People who assemble or inspect at low workstations crouch for minutes at a time, many times a shift. They need a chair that they wear: it must let them walk, then carry them wherever they stop. This brief is for the left leg unit of such a wearable chair. A right unit, ordered separately, carries the other half of the wearer.

The buyer is a teaching workshop that will build, repair and adjust the units itself on a saw, a lathe, a small mill and a bench. It can order cut sheet, printed parts and work beyond these machines. Use is indoors, on dry, level floors.

The wearer's ankle axis is 82 mm above the floor, and the knee axis is 413 mm from it. Footwear is 255 mm long. Power comes from an existing 12 V belt pack through an 8-pin M12 connector. If power fails, a seated wearer must stay seated and a standing one must stay free to walk. Anything powered must also work by hand.

| Target | Value |
|---|---|
| Yearly volume | 10 |
| Wearer, on two units | 80 kg, so 392 N each |
| Moment held at the knee | 120 N m |
| Seat positions | at least 5, together spanning at least an ankle-to-knee line from 5° forward to 10° back |
| Rear ground support, seated | at least 30 mm behind the hip (hip 400 mm from the knee) |
| Time to prepare a seat | 15 s at most |
| Clearance under the support, standing straight | at least 50 mm |
| Free travel for walking | knee 0 to 90°, ankle 45° |
| Overall width | 230 mm at most |
| Mass | 6.7 kg at most |
| Supply current | 4 A at most |
| Parts and bought-in work | €2,500 a unit |

## Design

## What sitting asks of one leg

Half of an 80 kg wearer is 392 N. It bears near the top of the thigh shell, 290 mm from the knee: 392 × 0.29 = 114 N m. The rated 120 N m corresponds to 414 N there, and I size the knee for that.

The load sits in the middle of the thigh, but the knee lock must go on the outer side, since the other leg passes on the inner side. The lock's thigh plate is 84 mm from the load's line, so it is also twisted by 414 × 0.084 = 35 N m.

While the wearer walks, the same unit must hang free and clear the floor.

## A support that reaches the floor and then disappears

A prop behind the calf closes a triangle with the shank. Its upper pivot rides on a carriage along the shank, and two 240 mm braces tie it to the ankle pins. Moving the carriage through 135 mm swings the prop from 2° to 86° off the shank, so one screw both folds it and sets the shank's lean in the seat.

All the seats need about 396 mm from pivot to wheel axle, which suggests a prop of fixed length. But with the wearer standing and the carriage at the top, the pivot is only 362 mm above the floor. A fixed prop would dig in by about 52 mm. A telescope with 124 mm of stroke draws the axle up to 277 mm from the pivot, and the wheels then clear the floor by 67 mm.

| Choice | Alternative | Why it loses |
|---|---|---|
| Telescopic prop | Fixed 396 mm prop | Strikes the floor when standing |
| Ratchet at the knee | Geared motor | 120 N m from a 0.25 N m motor needs 480:1 before losses, and drags in walking |
| Ratchet at the knee | Friction disc | At 35 mm radius and μ = 0.3 it needs 11 kN of clamping |
| Trapezoidal screws | Ball screws | They run back under load, so each needs a brake |
| Printed shells | Moulded shells | Tooling would take much of a year's €25,000 for ten units |

## A knee that locks one way

Forty teeth give 9° steps, and the seven seats use knee bends of 36, 45, 54 and 63°. The pawl blocks bending only, and clicks over as the wearer rises.

The pawl's line passes 33.4 mm from the knee axis, so it carries 120 / 0.0334 = 3.6 kN. It turns on a hollow 12 mm stud. With the load 6.2 mm from the shoulder, 3,600 × 6.2 / 162 mm³ = 138 MPa. Even trebled at the sharp shoulder that is 414 MPa, and quenched and tempered 42CrMo4 yields at 650 MPa or more.

The outer thigh plate runs between the wheel and a second shank plate, so the 12 mm knee pin is held on both sides. The plate is 6 mm thick. If the inner hinge took no share, the twist would give 3 × 35,000 / (68 × 6²) = 43 MPa.

A bistable solenoid moves the pawl: a pulse lifts it, a magnet holds it up, and a reversed pulse lets a spring drop it. The spring has a rate of 0.091 N/mm and acts at 18 mm. It asks 0.011 N m seated and at most 0.02 lifted, against 0.04 held and 0.05 on a pulse. A coin slot in the knob works the pawl without power.

## Two screws that hold without current

Both screws are Tr8x1.5. The lead angle is atan(1.5 / (π × 7.25)) = 3.8°, so they lock with friction above about 0.065; greased steel on brass usually has 0.1 or more. At 400 rpm they move 10 mm/s.

| Axis | Needed when moving | Available |
|---|---|---|
| Carriage | about 40 N: 1.4 kg, raised up to three times as fast as the carriage (estimate) | 200 N, asking 0.16 N m of the motor's 0.25 |
| Telescope | wheels, rods and motor, under 10 N plus friction (estimate) | 60 N, asking 0.05 N m of 0.08 |
| Pawl | 0.02 N m at most | 0.05 N m |

The motors never lift the wearer. Seated load on the carriage screw, estimated at 980 N, goes through a pressed collar into a 51101 thrust bearing. The lower 626 bearing has 0.5 mm of room beneath it and takes no thrust. The telescope hangs from one 626 in a yoke.

I estimate a pull of 880 N in each brace. At the ankle pin's step the brace's middle is 7.9 mm away: 880 × 7.9 / 41.6 mm³ = 167 MPa.

## Ten a year from sheet, bar and powder

Flat and cranked plates are cheapest laser cut, and they need only generous bend radii. The shells curve round the leg and contain cable ducts, so they are printed. Nylon creeps under screw heads, so metal strips lie behind a 2 mm skin, and, except at the inner thigh plate, steel rings through that skin carry the clamping force. The inner plate's screws can slacken as the skin creeps, so it must get such rings before release.

| Pieces | Material | Process |
|---|---|---|
| Thigh and shank shells, board cover | PA12 | powder printed |
| Hinge plates, braces, wheel forks | 5052-H32, 5 to 8 mm | laser cut, bent where cranked |
| Thigh's backing strips | S235, 5 mm | laser cut, tapped |
| Shank's backing strips | 6061-T6, 5 mm | laser cut, tapped |
| Prop cage | 6061-T6 | laser cut or sawn, tapped, screwed |
| Ratchet wheel, pawl | 42CrMo4 | milled, hardened, seats ground |
| Pins, pawl stud | 42CrMo4, quenched and tempered | turned |
| Carriage, brackets, crosshead, yoke | 6061-T6 | milled |
| Heel bar, spring seat | 6061-T6 | sawn, drilled |
| Wheels | PA6 | turned |
| Thigh pads | foam | laser cut |

The sandal, gearmotors, solenoid, lead screws, bearings, sensors and fasteners are bought.

The prop cage and the shank's strips fill 231 cm³. In steel they would weigh 231 × 5.15 g = 1.2 kg more and bring the unit to 7.7 kg, so they are 6061-T6, which yields at about 240 MPa. Welding would soften it, so twelve M4 screws hold the cage.

| Place | Load | Result |
|---|---|---|
| Shank strip at a window | the knee's whole 120 N m on one strip | 120,000 / 1,428 mm³ = 84 MPa |
| Root of a cage arm, 15 × 10 mm | 630 N across it, 42 mm away (estimate) | 630 × 42 / 375 mm³ = 71 MPa |
| Two M4 screws at a guide plate's end | 720 N (estimate) | at 3 kN each they grip 2 × 3,000 × 0.15 = 900 N |

Aluminium bends three times as far as steel. About 90 N m over the strip's free 132 mm turns the shank's top by 90,000 × 132 / (69,000 × 35,700) = 0.0048 rad. That is 1.4 mm at the seat, against 0.5 in steel. With about 0.6 mm more from the cage, the seat's sag grows from 3 to 4.5 mm.

## Leads past three moving joints

The supply enters at an 8-pin M12 plug on the outer thigh, as the belt pack needs, goes round the shell's back in a duct, and runs down the inner side to the board on the outer ankle plate. The lead to the telescope has a 120 mm loop where the carriage moves; its ends come at most 85 mm apart. Below that it is a coiled cord. The solenoid's lead loops round the front of the knee, inside the fork.

## Building it and getting back in

1. Screw the cage together, ream its seats in line, and press in bushes and brace pins.
2. Bond the strips into the shank shell; add straps, ankle plates and inner knee plate.
3. Build the calf actuator and screw it to the shell. Build the telescope into the cage and hang the prop from the carriage.
4. Fit the heel plates, sandal and braces.
5. Build the thigh with its pawl. Bolt the ratchet wheel to its plate over the knee pin, which centres it, and fit that plate to the shank. Slide the thigh and then the fork plate onto the pin, and screw the fork plate tight.
6. Fit the inner thigh plate, board and cables, then zero the knee sensor at its stop.

Once the braces and leads are undone, the actuator comes off with four screws, and the prop with it. A 3 mm key winds either lead screw by hand.

## Check against the brief

| Target | Verdict |
|---|---|
| 392 N seat load | To be tested; sag estimated at 4.5 mm |
| Ankle 82 mm up, knee 413 mm from it, footwear 255 mm | Met: 82 mm; √(51² + 410²) = 413 mm; a 255 mm sandal is bought, though its sole is drawn about 249 mm long |
| 120 N m at the knee | To be tested in every seat |
| 5 seats, 5° forward to 10° back | Met: 7; the shank shell leans from 10° forward to 20° back, so the ankle-to-knee line from 17° forward to 13° back |
| Support 30 mm behind the hip | Met: 47 mm at worst, with the shank shell 10° back |
| 15 s to prepare | To be tested; 125 mm at 10 mm/s is 12.5 s |
| 50 mm clearance | Met: 67 mm standing straight |
| Knee 0 to 90°, ankle 45° | Met: 2° past straight to 100°; 50° |
| 230 mm width | Met only with the slim shells drawn: about 208 mm, knob guard to inner strap; open for wider ones |
| 6.7 kg | To be tested: 7.68 − 1.19 + 0.02 for the cage's screws = 6.51 kg estimated as modelled, which leaves 0.19 kg for the leads, the second knee stop, the ratchet's cover and any wider shells; to be weighed with all of them on |
| 4 A | Met: 3.7 A at most, of which the drives are limited to 2 + 0.8 + 0.7 A |
| Safe without power, worked by hand | To be tested; self-locking screws, bistable pawl, coin slot and key |
| 10 a year, €2,500 | Not costed: bought parts and outside work must be priced before release; laser-cut plates, mould-free shells and brakeless screws serve it |

The model doesn't have the changes named here yet: its shells and their plates still suit a slim leg, and it lacks the second knee stop, the ratchet's cover and the inner thigh plate's rings.

Weak spots that remain:

- **Fit.** The calf shell is 88 mm wide inside, and the thigh pads are roughly 95 to 125 mm apart. That suits a slim leg. Many 80 kg wearers will need shells printed to their measure. The plates on the shells' flanks must then move out too, and the width must be checked for each wearer, since the limit leaves 230 − 208 = 22 mm for both sides together.
- **Sitting with the pawl up.** The 8 mm stop dowel then takes 120 / 0.021 = 5.7 kN, or 410 MPa in bending. The thigh plate's slot sees 137 MPa, and a hard landing at twice that would dent it. The wearer drops until the knee is at 100°, so nobody may sit in the chair until a second stop, set by the carriage, catches the knee just past the chosen seat's bend and frees it once the prop is folded. It has to be drop-tested, and it adds mass.
- **Floor.** The telescope runs to a count and does not feel for the ground, so a step or slope changes the seat.
- **Exposure.** The ratchet has no guard, and the lead screws and guide rods are not sealed against dust. Before release, a printed cover must keep fingers and cloth out of the teeth and pawl through the knee's whole travel. Its shape has to be worked out: the teeth stand out past the plates beside them, and it must clear the fork and the solenoid's lead as the knee turns.

design.py (build123d, millimetres) builds the pieces and their assembly, and ends with product, the parts list, where each made piece names the folder of its shop programs. Its other words: bodies: what moves as one, the first standing still; joins: how the copies of a body hold; joints: a tree, each at 0 in the pose drawn; stops: copies that meet at the end of a range; loops: pins that close a linkage; couples: gears, screws, belts and cables; springs: their two ends; cables: drawn only; order: each copy with the way it comes from, and how far; show: about six seconds of the product at work; carries: the load of its use; yearly: how many are made in a year; spec: the ratings, loads, sizes and flows of such a product; drives: what moves each axis; tools: tool points with their payload; unit: two parts of one bought reducer or screw. Part 1 of 4:

FILE: design.py
import functools
import math

from build123d import *


# The left leg unit of a wearable chair. x points to the wearer's left (the outer side), y backward, z up.
# On each link u runs backward and v along it. Plates are drawn in (u, v), with x as their height.
OUTER, INNER = 1, -1
SIDES = (OUTER, INNER)

ANKLE_HEIGHT = 82
SHANK_LEAN, THIGH_LEAN = 20, 31
KNEE = (-51, 410)  # on the shank
KNEE_RAKE = 23  # the knee plates lean forward from the shank's shell
KNEE_BENT, KNEE_TRAVEL = 18, 100
KNEE_OVER = 2  # the knee goes so far past straight, so that the pawl can hook and unhook there
ANKLE_RANGE = (-10, 40)
PIVOT_U, SLIDER_V = 86, 250  # the prop's pivot on the carriage
SLIDER_ENDS = (158, 293)
# The seats, by the shank's lean: the knee's bend, and the slider's place. The wheels stand behind the hip, and 150 or more behind the wearer's centre of mass.
SEATS = {-10: (54, 277), -5: (54, 259), 0: (63, 238), 5: (63, 218), 10: (63, 198), 15: (45, 182), 20: (36, 168)}
STANDING_LEAN = 7  # the knee is over the ankle
PROP_U, BRACE_PIN_S = 20, 80  # the prop's middle line, and the brace pins down from the pivot
BRACE_LENGTH = 240
AXLE_S, STROKE = 277, 124
WHEEL_D, WHEEL_WIDTH = 36, 16

# Plates and holes
PLATE, THIGH_PLATE, BRACE = 5, 6, 8  # the thickness of most plates, of the outer thigh plate and of the braces
BEND_R = {PLATE: 6.5, THIGH_PLATE: 9, BRACE: 12}
STRIP, SKIN = 5, 2  # metal backing strips in the shells, and the wall over them
STRIP_SPACER, GLUE_LINE = (5.3, 10, SKIN), 0.3  # steel rings in that wall, which is a glue line thinner, so that plates are clamped on steel
CLEAR = {2: 2.4, 3: 3.4, 4: 4.5, 5: 5.5, 6: 6.6}
SINK = {3: 6.8, 4: 9.0}  # countersinks for ISO 10642
TAPPING_PILOT = 2.3  # for 2.9 tapping screws
PLAY, WIDE_PLAY = 0.1, 0.5  # beside each washer and spacer; where the cage or a deep crank sets the gap
LEAD_IN = 0.3
PRESS, TURNED_PRESS, BEARING_PRESS = 0.02, 0.05, 0.01  # interference of dowels, of turned pins and bushes, and of outer rings
BRACE_PIN_PRESS = 0.03  # less for the brace pins, whose seats have little metal round them
BUSH_WALL, BUSH_OVERSIZE = 1, 0.06  # wrapped bushes, ISO 3547: pressed in, their bores close to the nominal size
RUN, GROUND_RUN = 0.05, 0.03  # so turned journals are this much thinner, and ground rods and shoulders (f7 and f9) this much
PIVOT_D = 8  # the braces' journals, the ankle pins' spigots and the shoulder screws
PIVOT_SEAT = PIVOT_D + 2 * BUSH_WALL

# Foot
SOLE_PLAN = [(-12, -175), (14, -168), (37, -146), (47, -108), (42, -68), (35, -28), (37, 18), (35, 50), (20, 69), (0, 74),
             (-22, 67), (-37, 46), (-39, 12), (-39, -24), (-44, -64), (-50, -108), (-47, -146), (-34, -168)]
FOOTBED = [(-182, 23), (-150, 20), (-100, 20), (-50, 27), (0, 36), (45, 40), (82, 43)]
TREAD = [(-182, 11), (-150, 4), (-105, 0), (-45, 0), (-28, 7), (-12, 7), (-8, 0), (82, 0)]
INSOLE, WELT, SANDAL_WEB = 7, (1.5, 1.5), 2.5  # the welt is the groove between insole and outsole: depth, height
TOE_RIBS, TOE_RIB, TOE_RIB_SLANT = (-163, -156, -149), (2, 0.8), 20  # grooves in the footbed
HEEL_X = 51  # inner faces of the heel plates, set out by the thickness of the pins' collars
HEEL_BAR, HEEL_BAR_AT, HEEL_BAR_TILT = (50, 10), (27, 17.5), 13
HEEL_SCREWS, HEEL_TAP = (-18, 0, 18), 14
HEEL_BAR_HOLES, HEEL_BAR_HOLE_D = (-16, 16), 25  # they lighten it
HEEL_ROWS, HEEL_ROW_COUNT, HEEL_ROW_D, HEEL_ROW_PITCH, HEEL_ROW_LEAN = ((16, 27), (38, 32)), 7, 3, 7, 27
STOP_PIN_D = 8
ANKLE_STOP_R, ANKLE_STOP_ANGLE, ANKLE_LOBE_R = 24, 155, 9  # behind the heel plate
ANKLE_STOP_SPIGOT, ANKLE_STOP_COLLAR = 7, (15, 3.7)
THRUST_WASHER, END_WASHER, PLAIN_WASHER = (8, 18, 1), (5.3, 15, 1.2), (5.3, 10, 1)
ANKLE_COLLAR = (18, 3)
ANKLE_D = 10  # the ankle pin under the heel plate, where the brace's pull bends it most
ANKLE_SEAT = ANKLE_D + 2 * BUSH_WALL
SPARE_HOLES, SPARE_HOLE_D = [(-11, 63), (7, 63)], 3  # in the outer ankle plate, below the box
ANKLE_X = HEEL_X - 2 * PLAY - THRUST_WASHER[2] - ANKLE_COLLAR[1] - PLATE  # inner faces of the ankle plates
ANKLE_SPACER, BRACE_SPACER, SPACER_RING = 3.5, 3.5, (PIVOT_D + 0.2, 14)
BRACE_X = HEEL_X + PLATE + ANKLE_SPACER + 2 * PLAY
ANKLE_PIN_END = BRACE_X + BRACE + 0.3

# Shank
SHANK_HALF, SHANK_ROOM = 53, 44
SHANK_FRONT, SHANK_BACK, SHANK_BACK_WALL = -32, 38, 6
SHANK_V = (62, 335)
SHANK_STRIP_U, SHANK_STRIP_V, STRIP_LEDGE = (-19, 31), (70, 333), 10
STRIP_WINDOWS = [(6, 161, 34, 58), (6, 226, 34, 58), (8, 100, 12, 40)]  # u, v, width, length
ANKLE_SCREWS = [(20, 121), (-6, 114), (23, 86), (-5, 81)]
OUTER_KNEE_SCREWS = [(-14, 313), (9, 325), (-10, 284), (17, 293), (15, 266)]
INNER_KNEE_SCREWS = [(18, 321), (-4, 314), OUTER_KNEE_SCREWS[3]]
KNEE_DOWELS, DOWEL, DOWEL_HOLE = [(-4, 324.5), (22, 277)], (8, 12), 8.1  # pressed into the knee plates, they locate these on the strips and take the shear
DUCT, DUCT_D, DUCT_MOUTH = (40, 19), 7, 165  # for the leads of the knee and the upper limit switch
SHANK_STRAPS, SHANK_STRAP_FRONT, KEEPER_U = (108, 274), -80, -27
SHANK_WEBBING, THIGH_WEBBING, STRAP_SCREW_PITCH = 40, 50, 26
SHANK_WEB, THIGH_WEB, TAIL_WEB = 2, 3, 2
THREAD, TAPE = (0.8, 0.4), (38, 1)  # width and height of a seam; width and thickness of the hook tape and the loop tape
HEM = 2  # from a strap's edge to its outermost stitches
KEEPER, KEEPER_END, CLIP_WASHER = (8, 38, 3), 6, (3.2, 7, 0.5)  # the keepers lie flush in pockets of the shell

# Knee
KNEE_R, KNEE_CRANK = 32, (-80, -45)
RATCHET_X = (SHANK_HALF + PLATE, 74)
RATCHET_BOSS, RATCHET_BOSS_D = 5, 60
TEETH, TIP_R, GULLET_AT, GULLET_R, TOOTH_LAND = 40, 35.5, 33.9, 1.6, 0.6  # round gullets
RATCHET_BOLT_R = 23.5
RATCHET_HOLE_R, RATCHET_HOLE_D = 19, 15  # they lighten the wheel
THIGH_PLATE_X, FORK_X = 75, 91  # inner faces of the outer thigh plate and of the fork plate
INNER_PIN_D, INNER_PIN_SEAT = 10, 12
KNEE_PIN_D, KNEE_BUSH_D, KNEE_BUSH_COLLAR, KNEE_WASHER = 12, 18, 22, (13, 30, 2.5)
KNEE_RUN = 0.07  # the knee pin is this much thinner, since the bush's bore closes as it is pressed in
MAGNET_RING = (KNEE_BUSH_COLLAR + 0.1, 30, 3)  # on the bush's collar, for the knee's angle
READ_HEAD, READ_HEAD_R, READ_HEAD_SCREWS, READ_HEAD_TAP = (22, 12, 5.5), 18, [(-8, -20), (8, -20)], 3.6  # it faces that ring from inside the fork plate
CROSS_PIN = (3, 36)
CROSS_PIN_X = FORK_X + PLATE + KNEE_WASHER[2] + PLAY + CROSS_PIN[0] / 2
INNER_KNEE_X, KNEE_THRUST_WASHER = 58, 2  # inner face of the inner knee plate
INNER_THIGH_X = INNER_KNEE_X + PLATE + KNEE_THRUST_WASHER + 2 * PLAY
INNER_PIN_END = INNER_THIGH_X + PLATE + 0.3
KNEE_STOP_R, KNEE_STOP_ANGLE, KNEE_STOP_LENGTH = 21, 225, 28  # inside the fork

# Pawl
PAWL_R, PAWL_ANGLE, PAWL_LENGTH, PAWL_LIFT = 52, -27, 34, 18
PAWL_X, PAWL_HUB_R, PAWL_NOSE_R = (62, RATCHET_X[1]), 11, 1.55
PAWL_TAIL = (-17, -1.5, 9.5)  # it balances the nose, so that a step does not shake the pawl down
STUD_FLANGE, STUD_PILOT, STUD_JOURNAL, STUD_BOLT_R = (40, 4), 16, 12, 16
STUD_BORE, STUD_END_X, E_CLIP = 5, 59, (10, 20, 1.2)  # DIN 6799 10: groove, outside, thickness
ARM_X, ARM_HUB_R, ARM_END_R = (52.5, 58.5), 6.5, 4.5  # the arm on the solenoid's shaft
DOG_AT, DOG, DOG_HOLE = 15, (3, 16), 3.8  # its pin floats in the pawl, which runs on the stud alone
SOLENOID, SOLENOID_FLANGE, SOLENOID_PILOT = (25, 20), (38, 1.5), (10, 1.5)
STUD_RECESS = (SOLENOID_PILOT[0] + 0.05, SOLENOID_PILOT[1] + 0.5)
KNOB, KNOB_GAP, KNOB_GRIP, KNOB_SOCKET, KNOB_SLOT = (16, 6.5), 0.5, 0.06, 4, (2.5, 1.5)
GUARD_D, GUARD_BORE, GUARD_SKIRT, GUARD_RISE = 28, 18, (SOLENOID[0] + 0.3, 3), 1.5  # the fixed ring stands so far above the knob
SHAFT_D, SHAFT_FLAT = 4, 1.5  # D shafts of the motors and the solenoid
SPRING_AT, SPRING_X, SPRING_FOOT, SPRING_LENGTH = 18, 68, 9.5, 17
SPRING_D, SPRING_WIRE, SPRING_COILS, SPRING_FREE, SPRING_POCKET = 6, 0.4, 14, 24, 7
SEAT_BAR, SEAT_LENGTH, SEAT_FOOT, SEAT_SCREW_PITCH = (6, 12), 22, 25, 14  # the seat's shallow pocket lets the spring bow as the pawl lifts

# Thigh
THIGH_X, THIGH_HALF, THIGH_TAPER = -6, 67, 3
THIGH_V, THIGH_TOP_SLANT, THIGH_RIM_R = (62, 304), 5, (3, 5)  # the rims are rounded outside, below and above
THIGH_FRONT, THIGH_CREASE, THIGH_BACK = -48, 24, (52, 60)
THIGH_SIDE_WALL, THIGH_BACK_WALL = 8, (8, 13)  # at the front edges; in the middle of the back, below and above
OUTER_WALL_TAPER, ROOM_CREASE = 7, {OUTER: 19, INNER: 22}  # the outer wall, which carries the seat, thickens toward the back
OUTER_THIGH_SCREWS = [(-11, 183.5), (-11, 218.5)]
OUTER_THIGH_SINKS = [(u, v) for u in (-25, 3) for v in (166, 201, 236)]
INNER_THIGH_SCREWS = [(-8, 90), (-13, 154)]
THIGH_STRIPS = {OUTER: (-32, 10, 158, 246), INNER: (-22, 2, 80, 164)}  # u0, u1, v0, v1
INNER_STRIP_SLOT = (44, 12)
THIGH_STRAPS = {"upper": (-36, 276, 30, 42, 14), "lower": (-42, 106, 0, 18, 7)}  # u and v of the screws, sag, reach to the front, the tail's end behind the screws
STRAP_END, STRAP_SEAT, THIGH_STRAP_BOW = 14, 12, 7
STRAP_CLAMP, STRAP_INSERT = (10, 48, 2), (4, 6)
PAD, PAD_U, PAD_V = 8, (-46, 14), (65, 295)

# Cables
PLUG_D, PLUG_U, PLUG_V, PLUG_LENGTH, PLUG_NECK = 14, 9, 264, 36, (8, 22)  # M12 supply plug, outside the outer flank and behind the strap
PLUG_BOSS = (22, 11, 2)  # under its clip, so that the mating nut turns free
SUPPLY_DUCT, SUPPLY_DUCT_V, SUPPLY_DUCT_DEPTH, SUPPLY_DUCT_ARC = (4.5, 8.5), 252, 4, (-40, 44)  # inside the wall, from the inner front edge round the back
SUPPLY_MOUTH = 22  # the duct flares downward by so much, for the cables' bend
CLIP, CLIP_REACH, CLIP_PILOT = (9, 0.5), 5.5, 11  # P-clips, and from their loop to their screw
TRUNK_D, TRUNK_CLIP_AT = 7, (40, 85)  # the long cables together, on the shank's back
BRANCH_CLIP_V, KNEE_CLIP_V, THIGH_CLIP_V = 196, 318, 178  # the supply's further clips
KNEE_LEAD_D, READ_HEAD_LEAD_D, KNEE_LEAD_CLIP_AT = 3, 2.4, (10, -56)  # the leads of solenoid and read head, and their clip inside the fork
LEAD_CLIP_D = 5.5
SWITCH_LEAD_D = 2.4
PROP_LEAD_D, TIE, TIE_S = 2.6, (2.5, 1), 22  # the pale lead, and its tie under the prop's pivot

# Both screw drives
SCREW_D, SCREW_LEAD, JOURNAL_D, JOURNAL_LENGTH = 8, 1.5, 6, 13  # Tr8x1.5
WINDING_KEY = (3, 4)  # a hexagon socket in each screw's top end winds it by hand
BEARING = (6, 19, 6)  # 626
NUT_FLANGE, NUT_BODY, NUT_BOSS, NUT_BOLT_R = (22, 3.5), (10.2, 10), 1.5, 8  # T8 flange nut
NUT_PILOT, NUT_TAP = 10.5, 9
BLOCK, COUPLING_ROOM = 14, 16  # brackets and crosshead
ROD_D, ROD_SEAT, ROD_TAP, GUIDE_BUSH = 10, 8, 12, 8
GUIDE_SEAT, ROD_GROUND = ROD_D + 2 * BUSH_WALL, ROD_D - GROUND_RUN
COUPLING, COUPLING_SET = (14, 14.5), (4, 11)
MOTOR_SPACER, MOTOR_PLATE, MOTOR_PILOT, MOTOR_SHAFT = (8, 9), 2, 7, 11.5
MOTOR_FACE = BLOCK + MOTOR_SPACER[1] + MOTOR_PLATE
SENSOR, SENSOR_GAP, SENSOR_NUT = (5, 30), 0.5, (7, 2.5)  # M5x0.5 inductive switch
SHOULDER = (8, 12, 6, 11)  # ISO 7379: shoulder, its length, thread, its length
PIVOT_SHOULDER, PIVOT_WASHER = 25, (6.4, 12, 1.6)  # the longer ones through the carriage's clevises

# Calf actuator
SCREW_U, ROD_U, ROD_X = 57, 48, 26
CARRIAGE_HALF, CARRIAGE_U, CARRIAGE_HEIGHT = 35, (39, 70), 30
CARRIAGE_FLARE = (52, 64)  # between these u it widens to its clevises
BUFFER, GROMMET = (15, 13), (3, 5, 7.5)
BRACKET_V = (SLIDER_ENDS[0] - CARRIAGE_HEIGHT / 2 - BUFFER[1], SLIDER_ENDS[1] + CARRIAGE_HEIGHT / 2 + BUFFER[1])
BRACKET_HALF, BRACKET_EAR, BRACKET_SCREW_X, CALF_SENSOR = 43, 18, 36, (14.5, -10)
CALF_MOTOR, CALF_MOTOR_BOLT_X = (25, 68), 8.5  # 25 mm gearmotor face: two M3 at 17
THRUST_BEARING, THRUST_RACE, THRUST_SEAT_BORE = (12, 26, 9), 2.7, 13  # 51101, on the lower bracket
THRUST_COLLAR, THRUST_HUB = (20, 3), 8
BEARING_FLOAT = 0.5  # room under the lower 626, so that the seat's load cannot reach it
BEARING_CAP, CAP_SPIGOT, CAP_HOLE = (24, 4), (COUPLING_ROOM - 0.1, 3), 7  # on the upper bracket, with a hole for the winding key

# Prop
CAGE_X, RAIL, CAGE_PLATE = 26, 10, 8  # inner faces of the side frames
CAGE_DEPTH = 2 * PROP_U + RAIL
CAGE_PLATES_S = (42, 172, 210)  # top faces of the three cross plates
CAGE_TAP = 7  # their ends are tapped so deep, for the screws through the side frames
NUT_PLATE_SLOT, NUT_PLATE_SLOT_U = (38, 6), 15.5  # they lighten it
EYE_R = 9
LUG_X, LUG, LUG_R = CAGE_X - THRUST_WASHER[2] - WIDE_PLAY, 7, 8
CHEEK_X, CHEEK = CAGE_X + RAIL + 2 * WIDE_PLAY, 5  # each arm of the prop hangs between a lug and a cheek
CLEVIS_X = CHEEK_X + CHEEK
BRACE_PIN_SEAT, BRACE_PIN_HEAD = 9, (14, 1)
PROP_BUFFER_D = 14  # the buffers under the yoke pass between these pins' heads
BRACE_WIDTH, BRACE_CRANK = 15, (125, 170)
BRACE_TOP_X = CAGE_X + RAIL + BRACE_SPACER + 2 * PLAY
BRACE_PIN_END = BRACE_TOP_X + BRACE + 0.3
PROP_ROD_X = 17
NECK = 15  # the depth of the side frames' arms at their root
YOKE, RETAINER_R, RETAINER_ANGLE = (45, 26, 10), 12.6, 50  # the prop's screw hangs from the bearing in it
SCREW_NUT = (10, 5.2, 7)  # ISO 7040 M6: flats, hexagon, height
CROSSHEAD, CROSSHEAD_S = (54, 34), 221
FORK_SCREW_U, PROP_SENSOR = 10, (-11, -12)
MOTOR_ROOM = 17.5  # the motor sits in the crosshead, under a web as thick as a motor plate
COUPLING_GAP = 4  # over the crosshead, so that a key reaches the coupling's upper set screw above the guide plate
SCREW_FLOAT = 0.5  # room between the prop screw's shoulder and its coupling, so that the yoke seats on the rods and the motor takes no thrust
FORK_WIDTH, FORK_TAP = 14, 9.5
WHEEL_EDGE, WHEEL_BORE, WHEEL_RECESS, WHEEL_HUB = 4, SHOULDER[0] + 0.2, 14, SHOULDER[1] - 0.4
PROP_MOTOR, PROP_MOTOR_BOLT_X = (17, 44), 6

# Driver box on the outer ankle plate
BOX = [(-23, 70, 4), (25, 70, 5), (34, 92, 5), (34, 135, 4), (-10, 135, 8), (-23, 108, 20)]
BOX_HEIGHT, BOX_WALL, BOX_NOTCH_V, BOX_NOTCH = 22, 2, (107, 131), 19
BOARD, BOARD_GAP = 1.6, 0.6
STANDOFFS, STANDOFF, STANDOFF_STUD, BOARD_SPACER = [(-6, 127), (26, 101), (-15, 78)], 6, 10, 4
PLUGS = {"supply": (21, 112), "calf": (4.5, 112), "prop": (20, 128.5), "limits": (4.5, 128.5), "knee": (5, 120.3)}
# The cables, each with its v and height in the rubber seal that fills the notch, and its diameter
SEAL, SEAL_SQUEEZE, SEAL_GRIP = 3, 0.6, 0.2
SEALED = {"supply": (127, 15, 3.5), "keys": (121.5, 15, 3.5), "prop": (116.5, 15, PROP_LEAD_D), "calf": (111.5, 15, 3),
          "high limit": (126.5, 9, SWITCH_LEAD_D), "knee": (121, 9, KNEE_LEAD_D), "read head": (116, 9, READ_HEAD_LEAD_D), "low limit": (111.5, 9, SWITCH_LEAD_D)}
COVER_SEAT = BOARD_SPACER + BOARD + STANDOFF


def sin(angle):
    return math.sin(math.radians(angle))


def cos(angle):
    return math.cos(math.radians(angle))


def polar(radius, angle):
    """(u, v) at that angle from v toward u."""
    return radius * sin(angle), radius * cos(angle)


def corner(a, b, opposite):
    """The angle between the sides a and b of a triangle."""
    return math.degrees(math.acos((a * a + b * b - opposite * opposite) / (2 * a * b)))


def thigh_side(side, v):
    """x of the thigh shell's outer or inner flank."""
    return THIGH_X + side * (THIGH_HALF + (v - THIGH_V[0]) * sin(THIGH_TAPER) / cos(THIGH_TAPER))


def thigh_back(v, angle):
    """A place on the round back of the thigh shell, so far from its middle toward the outer side; y looks out of the wall."""
    crown = THIGH_BACK[0] + (THIGH_BACK[1] - THIGH_BACK[0]) * (v - THIGH_V[0]) / (THIGH_V[1] - THIGH_V[0])
    half, rise = thigh_side(OUTER, v) - THIGH_X, crown - THIGH_CREASE
    radius = (half * half + rise * rise) / (2 * rise)
    return Pos(THIGH_X, crown - radius, v) * Rot(0, 0, -angle) * Pos(0, radius, 0)


def clip_screw(loop):
    """The place of a P-clip's screw, on its tab."""
    return Pos(loop / 2 + CLIP_REACH, CLIP[1] - loop / 2) * Rot(-90, 0, 0)


def linkage(slider_v, lean):
    """With the slider there: the prop's and the braces' angles from the shank, and how far the telescope is out when the wheels are on the floor."""
    reach, pin = math.hypot(PIVOT_U, slider_v), math.hypot(PROP_U, BRACE_PIN_S)
    bearing = math.degrees(math.atan2(PIVOT_U, slider_v))
    prop = corner(reach, pin, BRACE_LENGTH) - bearing - math.degrees(math.atan2(PROP_U, BRACE_PIN_S))
    drop = ANKLE_HEIGHT + reach * cos(lean + bearing) + PROP_U * sin(prop - lean) - WHEEL_D / 2
    return prop, bearing + corner(reach, BRACE_LENGTH, pin), drop / cos(prop - lean) - AXLE_S


PROP_ANGLE, BRACE_ANGLE, EXTENSION = linkage(SLIDER_V, SHANK_LEAN)
NOSE_ANGLE = PAWL_ANGLE + corner(PAWL_R, GULLET_AT, PAWL_LENGTH)
PAWL_HEADING = -90 - PAWL_ANGLE + corner(PAWL_R, PAWL_LENGTH, GULLET_AT)
GULLET_PHASE = NOSE_ANGLE + THIGH_LEAN - SHANK_LEAN + KNEE_RAKE
PROP_BUFFER = CROSSHEAD_S - CAGE_PLATES_S[2] - CAGE_PLATE  # as thick at both ends of the stroke
PROP_ROD_LENGTH = CROSSHEAD_S + ROD_SEAT - CAGE_PLATES_S[1] + STROKE + PROP_BUFFER
CALF_ROD_LENGTH = BRACKET_V[1] - BRACKET_V[0] + 2 * ROD_SEAT

# Frames. Those that end in _SIDE have (u, v, x) for their axes.
SIDEWAYS = Plane.YZ.location
FOOT_SIDE = SIDEWAYS
SHANK = Pos(0, 0, ANKLE_HEIGHT) * Rot(-SHANK_LEAN, 0, 0)
SHANK_SIDE = SHANK * SIDEWAYS
KNEE_ON_SHANK = Pos(*KNEE) * Rot(0, 0, KNEE_RAKE)
KNEE_SIDE = SHANK_SIDE * KNEE_ON_SHANK
THIGH = SHANK * Pos(0, *KNEE) * Rot(SHANK_LEAN - THIGH_LEAN, 0, 0)
THIGH_SIDE = THIGH * SIDEWAYS
PAWL_ON_THIGH = Pos(*polar(PAWL_R, PAWL_ANGLE)) * Rot(0, 0, PAWL_HEADING)
PAWL_SIDE = THIGH_SIDE * PAWL_ON_THIGH
FLANK = {side: Pos(0, 0, thigh_side(side, 0)) * Rot(side * THIGH_TAPER, 0, 0) for side in SIDES}
PLUG_CLIP_V = PLUG_V + sum(PLUG_NECK) / 2
PLUG_BOSS_TOP = Pos(thigh_side(OUTER, PLUG_CLIP_V) + PLUG_BOSS[2], PLUG_U, PLUG_CLIP_V) * Rot(0, THIGH_TAPER, 0) * Rot(0, 0, -90)
PLUG_CLIP_ON_THIGH = PLUG_BOSS_TOP * Pos(0, CLIP[1] + PLUG_D / 2, 0)
PLUG_ON_THIGH = PLUG_CLIP_ON_THIGH * Pos(0, 0, PLUG_V - PLUG_CLIP_V) * Rot(180, 0, 0)
PLUG = THIGH * PLUG_ON_THIGH
TRUNK_CLIP_ON_SHANK = Pos(TRUNK_CLIP_AT[0], SHANK_BACK + CLIP[1] + TRUNK_D / 2, TRUNK_CLIP_AT[1]) * Rot(0, 180, 0)
BRANCH_CLIP_ON_SHANK = Pos(INNER * (SHANK_HALF - 1), SHANK_BACK + CLIP[1] + TRUNK_D / 2, BRANCH_CLIP_V)
KNEE_CLIP_ON_SHANK = Pos(INNER * ((SHANK_HALF + SHANK_ROOM) / 2 + CLIP_REACH + TRUNK_D / 2), SHANK_FRONT - CLIP[1] - TRUNK_D / 2, KNEE_CLIP_V) * Rot(180, 0, 0)
CLIP_ON_THIGH = Pos(thigh_side(INNER, THIGH_CLIP_V) + THIGH_SIDE_WALL / 2 - CLIP_REACH - TRUNK_D / 2, THIGH_FRONT - CLIP[1] - TRUNK_D / 2, THIGH_CLIP_V) * Rot(180, 0, 0)
CLIPS_ON_SHANK = [TRUNK_CLIP_ON_SHANK, BRANCH_CLIP_ON_SHANK, KNEE_CLIP_ON_SHANK]
LEAD_CLIP_ON_PLATE = Pos(*KNEE_LEAD_CLIP_AT, PLATE + CLIP[1] + LEAD_CLIP_D / 2) * Rot(0, 0, -90) * Rot(90, 0, 0)
CARRIAGE = SHANK * Pos(0, 0, SLIDER_V)
LOWER_BRACKET = SHANK * Pos(0, SCREW_U, BRACKET_V[0])
UPPER_BRACKET = SHANK * Pos(0, SCREW_U, BRACKET_V[1]) * Rot(0, 180, 0)
PROP = CARRIAGE * Pos(0, PIVOT_U, 0) * Rot(PROP_ANGLE, 0, 0)
PROP_SIDE = PROP * SIDEWAYS
TELESCOPE = PROP * Pos(0, PROP_U, -CROSSHEAD_S - EXTENSION)
TELESCOPE_SIDE = TELESCOPE * SIDEWAYS
BRACE_SIDE = SHANK_SIDE * Rot(0, 0, -BRACE_ANGLE)
HEEL_BAR_ON_FOOT = Pos(*HEEL_BAR_AT) * Rot(0, 0, HEEL_BAR_TILT)

# Places that two pieces share
RATCHET_BOLTS = [polar(RATCHET_BOLT_R, angle) for angle in (0, 90, 180, 270)]
RATCHET_HOLES = [polar(RATCHET_HOLE_R, KNEE_STOP_ANGLE - angle) for angle in (90, 180, 270)]
STUD_X = THIGH_PLATE_X + THIGH_PLATE
SOLENOID_X = STUD_X + STUD_FLANGE[1]
GUARD_X = SOLENOID_X + SOLENOID_FLANGE[1] + SOLENOID[1]
KNOB_X = GUARD_X + KNOB_GAP
E_CLIP_X = PAWL_X[0] - 2 * PLAY - E_CLIP[2]
STUD_ON_PLATE = PAWL_ON_THIGH * Pos(0, 0, STUD_X)
STUD_BOLTS = [polar(STUD_BOLT_R, angle) for angle in (45, 135, 225, 315)]
ARM_SET_HOLE = Pos(-ARM_HUB_R, 0, (ARM_X[1] - ARM_X[0]) / 2) * Rot(0, -90, 0)
PAWL_POCKET = Pos(SPRING_AT, SPRING_FOOT, SPRING_X - PAWL_X[0]) * Rot(-90, 0, 0)
SEAT_SCREWS = [(SPRING_AT + k * SEAT_SCREW_PITCH / 2, SEAT_FOOT + SEAT_BAR[0] / 2) for k in (-1, 1)]
SEAT_HOLES = [Pos(u - SPRING_AT, v - SEAT_FOOT) for u, v in SEAT_SCREWS]
SEAT_POCKET, SEAT_POCKET_DEPTH = Pos(0, 0, SPRING_X - THIGH_PLATE_X) * Rot(90, 0, 0), SPRING_FOOT + SPRING_LENGTH - SEAT_FOOT
HEEL_BAR_TOP = [Pos(0, HEEL_BAR[1] / 2, x) * Rot(-90, 0, 0) for x in HEEL_BAR_HOLES]
HEEL_ROW_HOLES = [(y - k * HEEL_ROW_PITCH * sin(HEEL_ROW_LEAN), z + k * HEEL_ROW_PITCH * cos(HEEL_ROW_LEAN)) for y, z in HEEL_ROWS for k in range(HEEL_ROW_COUNT)]
BRACE_EYES = [Pos(0, 0, BRACE_X + BRACE), Pos(0, BRACE_LENGTH, BRACE_TOP_X + BRACE)]
ANKLE_STOP = (ANKLE_STOP_R * sin(ANKLE_STOP_ANGLE), ANKLE_HEIGHT + ANKLE_STOP_R * cos(ANKLE_STOP_ANGLE))
KNEE_STOP = polar(KNEE_STOP_R, KNEE_STOP_ANGLE)
BRACKET_SCREWS = [(x, v) for v in (BRACKET_V[0] - BLOCK / 2, BRACKET_V[1] + BLOCK / 2) for x in (-BRACKET_SCREW_X, BRACKET_SCREW_X)]
SHANK_STRIP_SCREWS = sorted({*ANKLE_SCREWS, *OUTER_KNEE_SCREWS, *INNER_KNEE_SCREWS})
KEEPER_SCREWS = [(KEEPER_U, v + k * STRAP_SCREW_PITCH / 2) for v in SHANK_STRAPS for k in (-1, 1)]
KEEPER_SINK = SHANK_HALF - SHANK_ROOM - 8  # the heads lie so deep, and the tips flush
KEEPER_FLOOR = SHANK_ROOM + KEEPER[2] + SHANK_WEB
CALF_RODS = [(side * ROD_X, ROD_U - SCREW_U) for side in SIDES]
BRACKET_EARS = [Pos(side * BRACKET_SCREW_X, SHANK_BACK + BRACKET_EAR - SCREW_U, -BLOCK / 2) * Rot(-90, 0, 0) for side in SIDES]
PROP_RODS = [(side * PROP_ROD_X, 0) for side in SIDES]
CAGE_SCREWS = [(u, -s - CAGE_PLATE / 2) for s in CAGE_PLATES_S for u in (0, 2 * PROP_U)]
PROP_MOTOR_BOLTS = [(side * PROP_MOTOR_BOLT_X, 0) for side in SIDES]
RETAINERS = [polar(side * RETAINER_R, RETAINER_ANGLE) for side in SIDES]
COUPLING_DEPTH = JOURNAL_LENGTH - BEARING[2] + 0.3
COUPLING_HOLES = [Pos(0, COUPLING[0] / 2, -z) * Rot(-90, 0, 0) for z in COUPLING_SET]
CARRIAGE_TOP = Pos(0, SCREW_U, CARRIAGE_HEIGHT / 2)
CLEVIS_EARS = [(side * (x + thick / 2), thick) for side in SIDES for x, thick in ((LUG_X - LUG, LUG), (CHEEK_X, CHEEK))]
AXLE = (0, CROSSHEAD_S - AXLE_S)
FORK_SCREWS = [(side * FORK_SCREW_U, -BLOCK / 2) for side in SIDES]
FLAT = Location()
LOW = (Align.CENTER, Align.CENTER, Align.MIN)
HIGH = (Align.CENTER, Align.CENTER, Align.MAX)


# ---------------------------------------------------------------- sketches that several pieces use

def rounded(corners):
    """A polygon through corners (a, b), or (a, b, radius) where it is rounded."""
    with BuildSketch() as face:
        Polygon(*[c[:2] for c in corners], align=None)
        for c in corners:
            if len(c) > 2 and c[2]:
                fillet(face.vertices().sort_by_distance((*c[:2], 0))[0], c[2])
    return face.sketch


def belt(discs):
    """What a string encloses that runs anticlockwise round discs (a, b, radius); a negative radius is a hollow corner."""
    runs = []
    for (a0, b0, r0), (a1, b1, r1) in zip(discs, discs[1:] + discs[:1]):
        way = math.atan2(b1 - b0, a1 - a0) - math.asin((r1 - r0) / math.hypot(a1 - a0, b1 - b0))
        out = Vector(math.sin(way), -math.cos(way))
        runs.append((Vector(a0, b0) + out * r0, Vector(a1, b1) + out * r1))
    with BuildSketch() as face:
        with BuildLine():
            for (start, end), (onward, _) in zip(runs, runs[1:] + runs[:1]):
                Line(start, end)
                TangentArc(end, onward, tangent=end - start)
        make_face()
    return face.sketch


def beside(path, distance):
    """The path of corners (a, b, radius), moved to its left."""
    points = [Vector(*c[:2]) for c in path]
    ways = [(q - p).normalized() for p, q in zip(points, points[1:])]
    moved = []
    for c, p, before, after in zip(path, points, ways[:1] + ways, ways + ways[-1:]):
        q = p + Vector(-before.Y - after.Y, before.X + after.X) * (distance / (1 + before.dot(after)))
        moved.append((q.X, q.Y, c[2] - math.copysign(1, before.cross(after).Z) * distance) if len(c) > 2 else (q.X, q.Y))
    return moved


def ribbon(path, thickness):
    """The section of a sheet that is bent along this middle line."""
    return rounded(beside(path, -thickness / 2) + beside(path, thickness / 2)[::-1])


def crank(side, *steps, thickness=PLATE):
    """The middle line of a cranked plate, from (v, x of the face toward the leg) at its ends and bends."""
    middle = beside(steps, side * thickness / 2)
    return [middle[0], *[(*p, BEND_R[thickness] + thickness / 2) for p in middle[1:-1]], middle[-1]]


def arc_slot(radius, start, end, pin):
    """A slot about the origin, in which a pin runs free from one angle to the other and meets the ends."""
    width = pin + 0.6
    short = math.degrees(0.3 / radius)
    with BuildSketch() as face:
        with BuildLine(mode=Mode.PRIVATE) as line:
            ThreePointArc(polar(radius, start + short), polar(radius, (start + end) / 2), polar(radius, end - short))
        SlotArc(line.edge(), width)
    return face.sketch


def turned(profile):
    """The half section (radius, z) of a turned piece, for revolve."""
    return Plane.XZ * rounded(profile)


def seat_hole(diameter, *places, depth=None):
    """Reamed or bored holes with a lead-in."""
    with Locations(*places):
        CounterSinkHole(diameter / 2, diameter / 2 + LEAD_IN, depth, 90)


def on_knee(points):
    """Points of the shank, as the knee plates see them."""
    return [tuple((KNEE_ON_SHANK.inverse() * Pos(*p)).position)[:2] for p in points]


def facing(frame, point, height, side=OUTER):
    """A place on a frame, with its z looking to that side."""
    return frame * Pos(*point, side * height) * Rot(90 - 90 * side, 0, 0)


def aimed(frame, point, way):
    return frame * Plane(point, z_dir=way).location


# ---------------------------------------------------------------- foot

def footbed_layer(top, bottom):
    """The sole's section between two depths under the footbed."""
    upper, lower = ([(y, z - depth) for y, z in FOOTBED] for depth in (top, bottom))
    with BuildSketch(Plane.YZ) as layer:
        with BuildLine():
            Spline(*upper)
            Spline(*lower)
            for end in (0, -1):
                Line(upper[end], lower[end])
        make_face()
    return layer.sketch


def sole_plan(inset=0):
    ring = [Vector(*p) for p in SOLE_PLAN]
    ways = [(after - before).normalized() for before, after in zip(ring[-1:] + ring, ring[1:] + ring[:1])]
    with BuildSketch() as plan:
        with BuildLine():
            Spline(*[p + Vector(-way.Y, way.X) * inset for p, way in zip(ring, ways)], periodic=True)
        make_face()
    return plan.sketch


@functools.cache
def make_sandal_sole():
    with BuildPart() as welt:
        extrude(footbed_layer(INSOLE, INSOLE + WELT[1]), 60, both=True)
        extrude(sole_plan(WELT[0]), 50, mode=Mode.SUBTRACT)
    with BuildPart() as ribs:
        with Locations(*[Pos(-6, y) * Rot(0, 0, TOE_RIB_SLANT) for y in TOE_RIBS]):
            Box(90, TOE_RIB[0], 50, align=LOW)
        extrude(sole_plan(6), 50, mode=Mode.INTERSECT)
        extrude(footbed_layer(-2, TOE_RIB[1]), 60, both=True, mode=Mode.INTERSECT)
    with BuildPart() as sole:
        extrude(sole_plan(), 50)
        with BuildSketch(Plane.YZ):
            with BuildLine():
                Spline(*FOOTBED)
                Polyline(FOOTBED[0], *TREAD, FOOTBED[-1])
            make_face()
        extrude(amount=60, both=True, mode=Mode.INTERSECT)
        add([welt.part, ribs.part], mode=Mode.SUBTRACT)
        with Locations(SIDEWAYS * HEEL_BAR_ON_FOOT):
            Box(*HEEL_BAR, 2 * HEEL_X, mode=Mode.SUBTRACT)
    return sole.part


def sandal_band(start, end, height, width):
    """A strap of the sandal that arches from one place of the footbed to another."""
    a, b, root = Vector(*start), Vector(*end), 17
    with BuildPart() as band:
        with BuildSketch(Plane((a + b) / 2 + Vector(0, 0, root), x_dir=b - a, z_dir=(b - a).cross(Vector(0, 0, 1)))):
            Ellipse((b - a).length / 2, height - root)
            Ellipse((b - a).length / 2 - SANDAL_WEB, height - root - SANDAL_WEB, mode=Mode.SUBTRACT)
            Rectangle(200, height, align=(Align.CENTER, Align.MAX), mode=Mode.SUBTRACT)
        extrude(amount=width / 2, both=True)
        add(make_sandal_sole(), mode=Mode.SUBTRACT)
    return band.part


def make_forefoot_strap():
    return sandal_band((-44, -124), (30, -106), 43, 20)


def make_toe_strap():
    return sandal_band((-10, -142), (-16, -94), 53, 11)


def make_cross_strap():
    return sandal_band((38, -112), (-32, -72), 60, 23)


def make_instep_strap():
    return sandal_band((-38, -88), (26, -28), 78, 22)


def make_side_post():
    with BuildPart() as post:
        with BuildSketch(Plane.YZ.offset(-35)):
            with Locations((-44, 47)):
                RectangleRounded(22, 54, 4)
        extrude(amount=-SANDAL_WEB)
        add(make_sandal_sole(), mode=Mode.SUBTRACT)
    return post.part


def make_heel_strap():
    with BuildPart() as strap:
        with BuildSketch(Plane.XY.offset(58)):
            with Locations((-2, -12)):
                Ellipse(33, 52)
                Ellipse(33 - SANDAL_WEB, 52 - SANDAL_WEB, mode=Mode.SUBTRACT)
                Rectangle(80, 60, align=(Align.CENTER, Align.MAX), mode=Mode.SUBTRACT)
            with Locations((-35, -12)):
                Rectangle(SANDAL_WEB, 36, align=(Align.MIN, Align.MAX))
        extrude(amount=24)
        with Locations((31, -12, 20)):
            Box(SANDAL_WEB, 16, 62, align=(Align.MAX, Align.MAX, Align.MIN))
        add(make_sandal_sole(), mode=Mode.SUBTRACT)
    return strap.part


def make_heel_bar():
    with BuildPart() as bar:
        Box(*HEEL_BAR, 2 * HEEL_X)
        with Locations(*[facing(FLAT, (u, 0), HEEL_X, side) for u in HEEL_SCREWS for side in SIDES]):
            Hole(5 / 2, HEEL_TAP)
        with Locations(*HEEL_BAR_TOP):
            Hole(HEEL_BAR_HOLE_D / 2)
    return bar.part


def make_heel_plate():
    with BuildPart() as plate:
        extrude(belt([(0, ANKLE_HEIGHT, 20), (4, 13, 10), (53, 22.5, 9), (46, 34, 12), (62, 82, -32)]), PLATE)
        seat_hole(ANKLE_SEAT, Pos(0, ANKLE_HEIGHT, PLATE))
        with Locations(ANKLE_STOP):
            Hole(ANKLE_STOP_SPIGOT / 2)
        with Locations(*HEEL_ROW_HOLES):
            Hole(HEEL_ROW_D / 2)
        with Locations(*[HEEL_BAR_ON_FOOT * Pos(u, 0) for u in HEEL_SCREWS]):
            Hole(CLEAR[5] / 2)
    return plate.part


def ankle_crank(side):
    return crank(side, (-40, side * ANKLE_X), (32, side * ANKLE_X), (57, side * SHANK_HALF), (145, side * SHANK_HALF))


def ankle_outline():
    back, front = (ANKLE_STOP_ANGLE - SHANK_LEAN + angle for angle in ANKLE_RANGE)
    lobe = [(*polar(ANKLE_STOP_R, angle), ANKLE_LOBE_R) for angle in (front, (front + back) / 2, back)]
    with BuildSketch() as face:
        add(belt([(0, 0, 22), *lobe, (32, 5, -10), (44, 60, -20), (26, 86, 10), (30, 134, 5), (-4, 129, 10), (12, 96, 40), (-6, 58, 20)]))
        add(arc_slot(ANKLE_STOP_R, back, front, STOP_PIN_D), mode=Mode.SUBTRACT)
    return face.sketch


def make_inner_ankle_plate(side=INNER):
    with BuildPart() as plate:
        extrude(Plane.YZ * ribbon(ankle_crank(side), PLATE), 60, both=True)
        extrude(ankle_outline(), 100, both=True, mode=Mode.INTERSECT)
        seat_hole(PIVOT_D, facing(FLAT, (0, 0), ANKLE_X + PLATE, side))
        with Locations(*ANKLE_SCREWS):
            Hole(CLEAR[5] / 2)
    return plate.part


def make_outer_ankle_plate():
    with BuildPart() as plate:
        add(make_inner_ankle_plate(OUTER))
        with Locations(*STANDOFFS):
            Hole(3 / 2)
        with Locations(*SPARE_HOLES):
            Hole(SPARE_HOLE_D / 2)
    return plate.part


def make_ankle_pin():
    """z = 0 on the ankle plate's outer face. A screw from the inner side draws the collar tight, so that the collar takes the brace's pull."""
    (collar, thick), end = ANKLE_COLLAR, ANKLE_PIN_END - ANKLE_X - PLATE
    spigot, journal, foot = (PIVOT_D - 0.03) / 2, (PIVOT_D - RUN) / 2, WIDE_PLAY - PLATE
    root, step = (ANKLE_D - RUN) / 2, HEEL_X - ANKLE_X - 2 * PLAY
    with BuildPart() as pin:
        revolve(turned([(0, foot), (spigot - LEAD_IN, foot), (spigot, foot + LEAD_IN), (spigot, 0), (collar / 2, 0), (collar / 2, thick), (root, thick),
                        (root, step - LEAD_IN), (root - LEAD_IN, step), (journal, step), (journal, end - LEAD_IN), (journal - LEAD_IN, end), (0, end)]), Axis.Z)
        Hole(5 / 2)
    return pin.part


def make_ankle_stop_pin():
    """z = 0 on the heel plate's inner face. A screw draws the collar tight; the pin runs in the ankle plate's slot, through its whole thickness."""
    (collar, thick), end = ANKLE_STOP_COLLAR, HEEL_X - ANKLE_X
    spigot, r, foot = (ANKLE_STOP_SPIGOT - 0.03) / 2, STOP_PIN_D / 2, WIDE_PLAY - PLATE
    with BuildPart() as pin:
        revolve(turned([(0, foot), (spigot - LEAD_IN, foot), (spigot, foot + LEAD_IN), (spigot, 0), (collar / 2, 0), (collar / 2, thick), (r, thick),
                        (r, end - LEAD_IN), (r - LEAD_IN, end), (0, end)]), Axis.Z)
        Hole(5 / 2)
    return pin.part


def make_ankle_spacer():
    return tube(*SPACER_RING, ANKLE_SPACER)


def make_brace_spacer():
    return tube(*SPACER_RING, BRACE_SPACER)


def make_brace_pin():
    """z = 0 on the side frame's inner face. Pressed in from inside the cage, it is borne by the frame's whole thickness."""
    (head, thick), end = BRACE_PIN_HEAD, BRACE_PIN_END - CAGE_X
    seat, journal, step = (BRACE_PIN_SEAT + BRACE_PIN_PRESS) / 2, (PIVOT_D - RUN) / 2, RAIL - 2 * PLAY
    with BuildPart() as pin:
        revolve(turned([(0, -thick), (head / 2 - 0.5, -thick), (head / 2, 0.5 - thick), (head / 2, 0), (seat, 0), (seat, step - LEAD_IN), (seat - LEAD_IN, step), (journal, step),
                        (journal, end - LEAD_IN), (journal - LEAD_IN, end), (0, end)]), Axis.Z)
        Hole(5 / 2)
    return pin.part


def brace_crank():
    return crank(OUTER, (-15, BRACE_X), (BRACE_CRANK[0], BRACE_X), (BRACE_CRANK[1], BRACE_TOP_X), (BRACE_LENGTH + 15, BRACE_TOP_X), thickness=BRACE)


def brace_outline():
    eye, flank = BRACE_WIDTH / 2 + 1, BRACE_WIDTH / 2 + 10
    return belt([(flank, 12, -10), (flank, BRACE_LENGTH - 12, -10), (0, BRACE_LENGTH, eye), (-flank, BRACE_LENGTH - 12, -10), (-flank, 12, -10), (0, 0, eye)])


def make_brace():
    with BuildPart() as brace:
        extrude(Plane.YZ * ribbon(brace_crank(), BRACE), 20, both=True)
        extrude(brace_outline(), 100, both=True, mode=Mode.INTERSECT)
        seat_hole(PIVOT_SEAT, *BRACE_EYES)
    return brace.part


# ---------------------------------------------------------------- shank

def make_shank_shell():
    bottom, top = SHANK_V
    middle, slot = SHANK_BACK - SHANK_BACK_WALL - SHANK_ROOM, SHANK_STRIP_U[1] - SHANK_STRIP_U[0] + 2 * GLUE_LINE
    slots = [(side * (SHANK_HALF - SKIN - (STRIP - GLUE_LINE) / 2), sum(SHANK_STRIP_U) / 2) for side in SIDES]
    with BuildPart() as shell:
        with BuildSketch(Plane.XY.offset(bottom)):
            add(rounded([(-SHANK_HALF, SHANK_FRONT, 1), (SHANK_HALF, SHANK_FRONT, 1), (SHANK_HALF, SHANK_BACK, 5), (-SHANK_HALF, SHANK_BACK, 5)]))
            with Locations((0, middle - SHANK_ROOM)):
                SlotCenterToCenter(2 * SHANK_ROOM, 2 * SHANK_ROOM, rotation=90, mode=Mode.SUBTRACT)
            with Locations(*slots):
                Rectangle(STRIP + GLUE_LINE, slot - 2 * STRIP_LEDGE, mode=Mode.SUBTRACT)
        extrude(amount=top - bottom)
        with Locations(*[(*p, SHANK_STRIP_V[0]) for p in slots]):  # the strips stand on ledges
            Box(STRIP + GLUE_LINE, slot, top, align=LOW, mode=Mode.SUBTRACT)
        with Locations(*[(0, KEEPER_U + KEEPER_END, v) for v in SHANK_STRAPS]):
            Box(2 * KEEPER_FLOOR, 20, SHANK_WEBBING + 1, align=(Align.CENTER, Align.MAX, Align.CENTER), mode=Mode.SUBTRACT)
        for side, screws in ((OUTER, OUTER_KNEE_SCREWS), (INNER, INNER_KNEE_SCREWS)):
            for points, diameter in ((screws + ANKLE_SCREWS, STRIP_SPACER[1]), (KNEE_DOWELS, DOWEL[0])):
                with Locations(*[facing(SIDEWAYS, p, SHANK_HALF, side) for p in points]):
                    Hole(diameter / 2 + GLUE_LINE, SKIN)
                    Hole(6 / 2, SKIN + STRIP + 0.6)
            with Locations(*[facing(SIDEWAYS, p, SHANK_HALF - KEEPER_SINK, side) for p in KEEPER_SCREWS]):
                CounterSinkHole(CLEAR[3] / 2, SINK[3] / 2, SHANK_HALF - SHANK_ROOM, 90)
        with Locations(*[aimed(FLAT, (x, SHANK_BACK, v), (0, 1, 0)) for x, v in BRACKET_SCREWS]):
            Hole(6 / 2, 10)  # for heat-set inserts
        with Locations(*[place * clip_screw(TRUNK_D) for place in CLIPS_ON_SHANK]):
            Hole(TAPPING_PILOT / 2, CLIP_PILOT)
        with Locations((*DUCT, top)):
            Hole(DUCT_D / 2, top - DUCT_MOUTH - 30)
        with Locations(aimed(FLAT, (*DUCT, DUCT_MOUTH + 33), (0, -sin(30), cos(30)))):
            Cylinder(DUCT_D / 2 + 0.5, 48, align=HIGH, mode=Mode.SUBTRACT)
    return shell.part


def make_shank_strip():
    (u0, u1), (v0, v1) = SHANK_STRIP_U, SHANK_STRIP_V
    with BuildPart() as strip:
        with BuildSketch():
            add(rounded([(u0, v0, 4), (u1, v0, 4), (u1, v1, 4), (u0, v1, 4)]))
            for u, v, width, length in STRIP_WINDOWS:
                with Locations((u, v)):
                    RectangleRounded(width, length, width / 3, mode=Mode.SUBTRACT)
        extrude(amount=STRIP)
        with Locations(*SHANK_STRIP_SCREWS):
            Hole(5 / 2)
        with Locations(*KNEE_DOWELS):
            Hole(DOWEL_HOLE / 2)
    return strip.part

def calf_lap(inner_end, outer_end):
    """The outer face of a calf strap's tail, from the inner side round the front. On it lie the hook tape, the loop tape and the strap."""
    inner, outer = -KEEPER_FLOOR, KEEPER_FLOOR - SHANK_WEB - 2 * TAPE[1]
    return [(inner, inner_end), (inner, SHANK_STRAP_FRONT, 40), (outer, SHANK_STRAP_FRONT, 40), (outer, outer_end)]


def shank_strap_path(tail):
    """The middle line of a calf strap, or of the tail that lies under it, from the screwed end on."""
    screwed, free = KEEPER_U + KEEPER_END, SHANK_FRONT - 3
    if tail:
        return beside(calf_lap(screwed, free), TAIL_WEB / 2)
    return beside(calf_lap(free, screwed)[::-1], 2 * TAPE[1] + SHANK_WEB / 2)


def strap(path, thickness, width, screws_u, hole):
    """Webbing along a path, with two holes near its start."""
    with BuildPart() as web:
        extrude(ribbon(path, thickness), width / 2, both=True)
        with Locations(*[aimed(FLAT, (path[0][0], screws_u, k * STRAP_SCREW_PITCH / 2), (1, 0, 0)) for k in (-1, 1)]):
            Cylinder(hole / 2, 2 * thickness, mode=Mode.SUBTRACT)
    return web.part


def tape(lap, hooks):
    """The hook tape, which is sewn on the tail, or the loop tape, which is sewn under the strap."""
    with BuildPart() as band:
        extrude(ribbon(beside(lap, -TAPE[1] * (0.5 if hooks else 1.5)), TAPE[1]), TAPE[0] / 2, both=True)
    return band.part


def seam(lap, web, width, crossings):
    """The stitches on a strap's face: three rows along it, one at each edge, and rows across at these x."""
    with BuildPart() as thread_rows:
        with BuildSketch(Plane.XZ):
            with Locations(*GridLocations(0, width / 4, 1, 3), *GridLocations(0, width - 2 * HEM, 1, 2)):
                Rectangle(200, THREAD[0])
            with Locations(*[(x, 0) for x in crossings]):
                Rectangle(THREAD[0], width - 2 * HEM)
        extrude(amount=100)
        extrude(ribbon(beside(lap, -2 * TAPE[1] - web - THREAD[1] / 2), THREAD[1]), width, both=True, mode=Mode.INTERSECT)
    return thread_rows.part


def make_calf_strap():
    return strap(shank_strap_path(False), SHANK_WEB, SHANK_WEBBING, KEEPER_U, CLEAR[3])


def make_calf_strap_tail():
    return strap(shank_strap_path(True), TAIL_WEB, SHANK_WEBBING, KEEPER_U, CLEAR[3])


def make_calf_tape(hooks):
    return tape(calf_lap(SHANK_FRONT - 4, SHANK_FRONT - 4), hooks)


def make_calf_seam():
    return seam(calf_lap(SHANK_FRONT - 4, SHANK_FRONT - 4), SHANK_WEB, SHANK_WEBBING, (-36, 34))


def make_strap_keeper():
    with BuildPart() as keeper:
        with BuildSketch():
            SlotOverall(KEEPER[1], KEEPER[0], rotation=90)
        extrude(amount=KEEPER[2])
        with GridLocations(0, STRAP_SCREW_PITCH, 1, 2):
            Hole(3 / 2)
    return keeper.part


# ---------------------------------------------------------------- knee

def outer_knee_outline():
    return belt([(0, 0, KNEE_R), (6 - KNEE_R, -156, 6), (8, -173, 6), (KNEE_R - 12, -130, 12)])


def make_ratchet_plate():
    with BuildPart() as plate:
        extrude(outer_knee_outline(), PLATE)
        seat_hole(KNEE_PIN_D, facing(FLAT, (0, 0), 0, INNER))
        seat_hole(DOWEL[0] - PRESS, *[facing(FLAT, p, 0, INNER) for p in on_knee(KNEE_DOWELS)])
        with Locations(KNEE_STOP):
            Hole((STOP_PIN_D + 0.2) / 2)
        with Locations(*RATCHET_BOLTS):
            Hole(CLEAR[6] / 2)
        with Locations(*on_knee(OUTER_KNEE_SCREWS)):
            Hole(CLEAR[5] / 2)
        with Locations(LEAD_CLIP_ON_PLATE * clip_screw(LEAD_CLIP_D)):
            Hole(3 / 2)
    return plate.part


def fork_crank():
    return crank(OUTER, (-190, RATCHET_X[0]), (KNEE_CRANK[0], RATCHET_X[0]), (KNEE_CRANK[1], FORK_X), (40, FORK_X))


def make_fork_plate():
    with BuildPart() as plate:
        extrude(Plane.YZ * ribbon(fork_crank(), PLATE), 60, both=True)
        extrude(outer_knee_outline(), 110, mode=Mode.INTERSECT)
        seat_hole(KNEE_PIN_D, facing(FLAT, (0, 0), -FORK_X, INNER))
        with Locations(*on_knee(OUTER_KNEE_SCREWS)):
            Hole(6 / 2)  # wide, since the knee pin locates this plate
        with Locations(*[facing(FLAT, p, -FORK_X, INNER) for p in READ_HEAD_SCREWS]):
            Hole(2 / 2, READ_HEAD_TAP)
    return plate.part


def inner_knee_crank():
    return crank(INNER, (-175, -SHANK_HALF), (KNEE_CRANK[0], -SHANK_HALF), (KNEE_CRANK[1], -INNER_KNEE_X), (40, -INNER_KNEE_X))


def inner_knee_outline():
    return belt([(0, 0, KNEE_R), (15, -155, 10), (26, -126, 12)])


def make_inner_knee_plate():
    with BuildPart() as plate:
        extrude(Plane.YZ * ribbon(inner_knee_crank(), PLATE), 60, both=True)
        extrude(inner_knee_outline(), 100, both=True, mode=Mode.INTERSECT)
        seat_hole(INNER_PIN_SEAT, Pos(0, 0, -INNER_KNEE_X))
        seat_hole(DOWEL[0] - PRESS, *[Pos(*p, -SHANK_HALF) for p in on_knee(KNEE_DOWELS)])
        with Locations(*on_knee(INNER_KNEE_SCREWS)):
            Hole(CLEAR[5] / 2)
    return plate.part


def tooth(k):
    """Tooth k: the tip and the foot of its steep face, the gullet's middle, the foot of the next tooth's back, the start of that tooth's land."""
    gullet = GULLET_PHASE - k * 360 / TEETH
    centre, out, back = Vector(*polar(GULLET_AT, gullet)), Vector(*polar(1, gullet)), Vector(*polar(1, gullet + 90))
    face = math.degrees(math.asin(GULLET_R / TIP_R))
    tip = Vector(*polar(TIP_R, gullet + face))
    land = Vector(*polar(TIP_R, gullet - 360 / TEETH + face + math.degrees(TOOTH_LAND / TIP_R)))
    run = land - centre
    ramp = centre + run.normalized().rotate(Axis.Z, math.degrees(math.acos(GULLET_R / run.length))) * GULLET_R
    return tip, centre + back * GULLET_R, centre - out * GULLET_R, ramp, land


def ratchet_outline():
    with BuildSketch() as face:
        with BuildLine():
            for k in range(TEETH):
                tip, foot, gullet, ramp, land = tooth(k)
                Line(tip, foot)
                ThreePointArc(foot, gullet, ramp)
                Polyline(ramp, land, tooth(k + 1)[0])
        make_face()
    return face.sketch


def ratchet_blank():
    """The half section of the wheel before its teeth are cut."""
    boss, rim, width = RATCHET_BOSS_D / 2, TIP_R + 0.3, RATCHET_X[1] - RATCHET_X[0]
    return turned([(0, 0), (boss, 0), (boss, RATCHET_BOSS, 1), (rim, RATCHET_BOSS), (rim, width), (0, width)])


def make_ratchet_wheel():
    with BuildPart() as wheel:
        revolve(ratchet_blank(), Axis.Z)
        extrude(ratchet_outline(), RATCHET_X[1], both=True, mode=Mode.INTERSECT)
        seat_hole(KNEE_PIN_D, facing(FLAT, (0, 0), 0, INNER))
        seat_hole(STOP_PIN_D - PRESS, facing(FLAT, KNEE_STOP, 0, INNER))
        with Locations(*RATCHET_BOLTS):
            Hole(6 / 2)
        with Locations(*RATCHET_HOLES):
            Hole(RATCHET_HOLE_D / 2)
    return wheel.part


def make_knee_pin():
    end, r = CROSS_PIN_X + 4.5 - SHANK_HALF, (KNEE_PIN_D - KNEE_RUN) / 2
    with BuildPart() as pin:
        revolve(turned([(0, -3), (10, -3), (11, -2), (11, 0), (r, 0), (r, end - 1), (r - 1, end), (0, end)]), Axis.Z)
        with Locations(Pos(0, 0, CROSS_PIN_X - SHANK_HALF) * Rot(0, 90, 0)):
            Hole((CROSS_PIN[0] - PRESS) / 2)
    return pin.part


def make_knee_bush():
    """Pressed into the thigh plate at z = 0 to THIGH_PLATE; its ends run against the wheel and the fork plate."""
    start, end = RATCHET_X[1] + PLAY - THIGH_PLATE_X, FORK_X - WIDE_PLAY - THIGH_PLATE_X
    r, collar, bore = (KNEE_BUSH_D + TURNED_PRESS) / 2, KNEE_BUSH_COLLAR / 2, KNEE_PIN_D / 2
    with BuildPart() as bush:
        revolve(turned([(bore + LEAD_IN, start), (r - 0.5, start), (r, start + 0.5), (r, THIGH_PLATE), (collar, THIGH_PLATE), (collar, end - 0.5), (collar - 0.5, end), (bore, end),
                        (bore, start + LEAD_IN)]), Axis.Z)
    return bush.part


def make_inner_knee_pin():
    """Pressed into the inner knee plate at z = 0 to PLATE."""
    seat, journal, end = (INNER_PIN_SEAT + TURNED_PRESS) / 2, (INNER_PIN_D - RUN) / 2, INNER_PIN_END - INNER_KNEE_X
    with BuildPart() as pin:
        revolve(turned([(0, -2), (9.4, -2), (10, -1.4), (10, 0), (seat, 0), (seat, PLATE - 0.5), (seat - LEAD_IN, PLATE - 0.2), (journal, PLATE - 0.2),
                        (journal, end - LEAD_IN), (journal - LEAD_IN, end), (0, end)]), Axis.Z)
        Hole(6 / 2)
    return pin.part
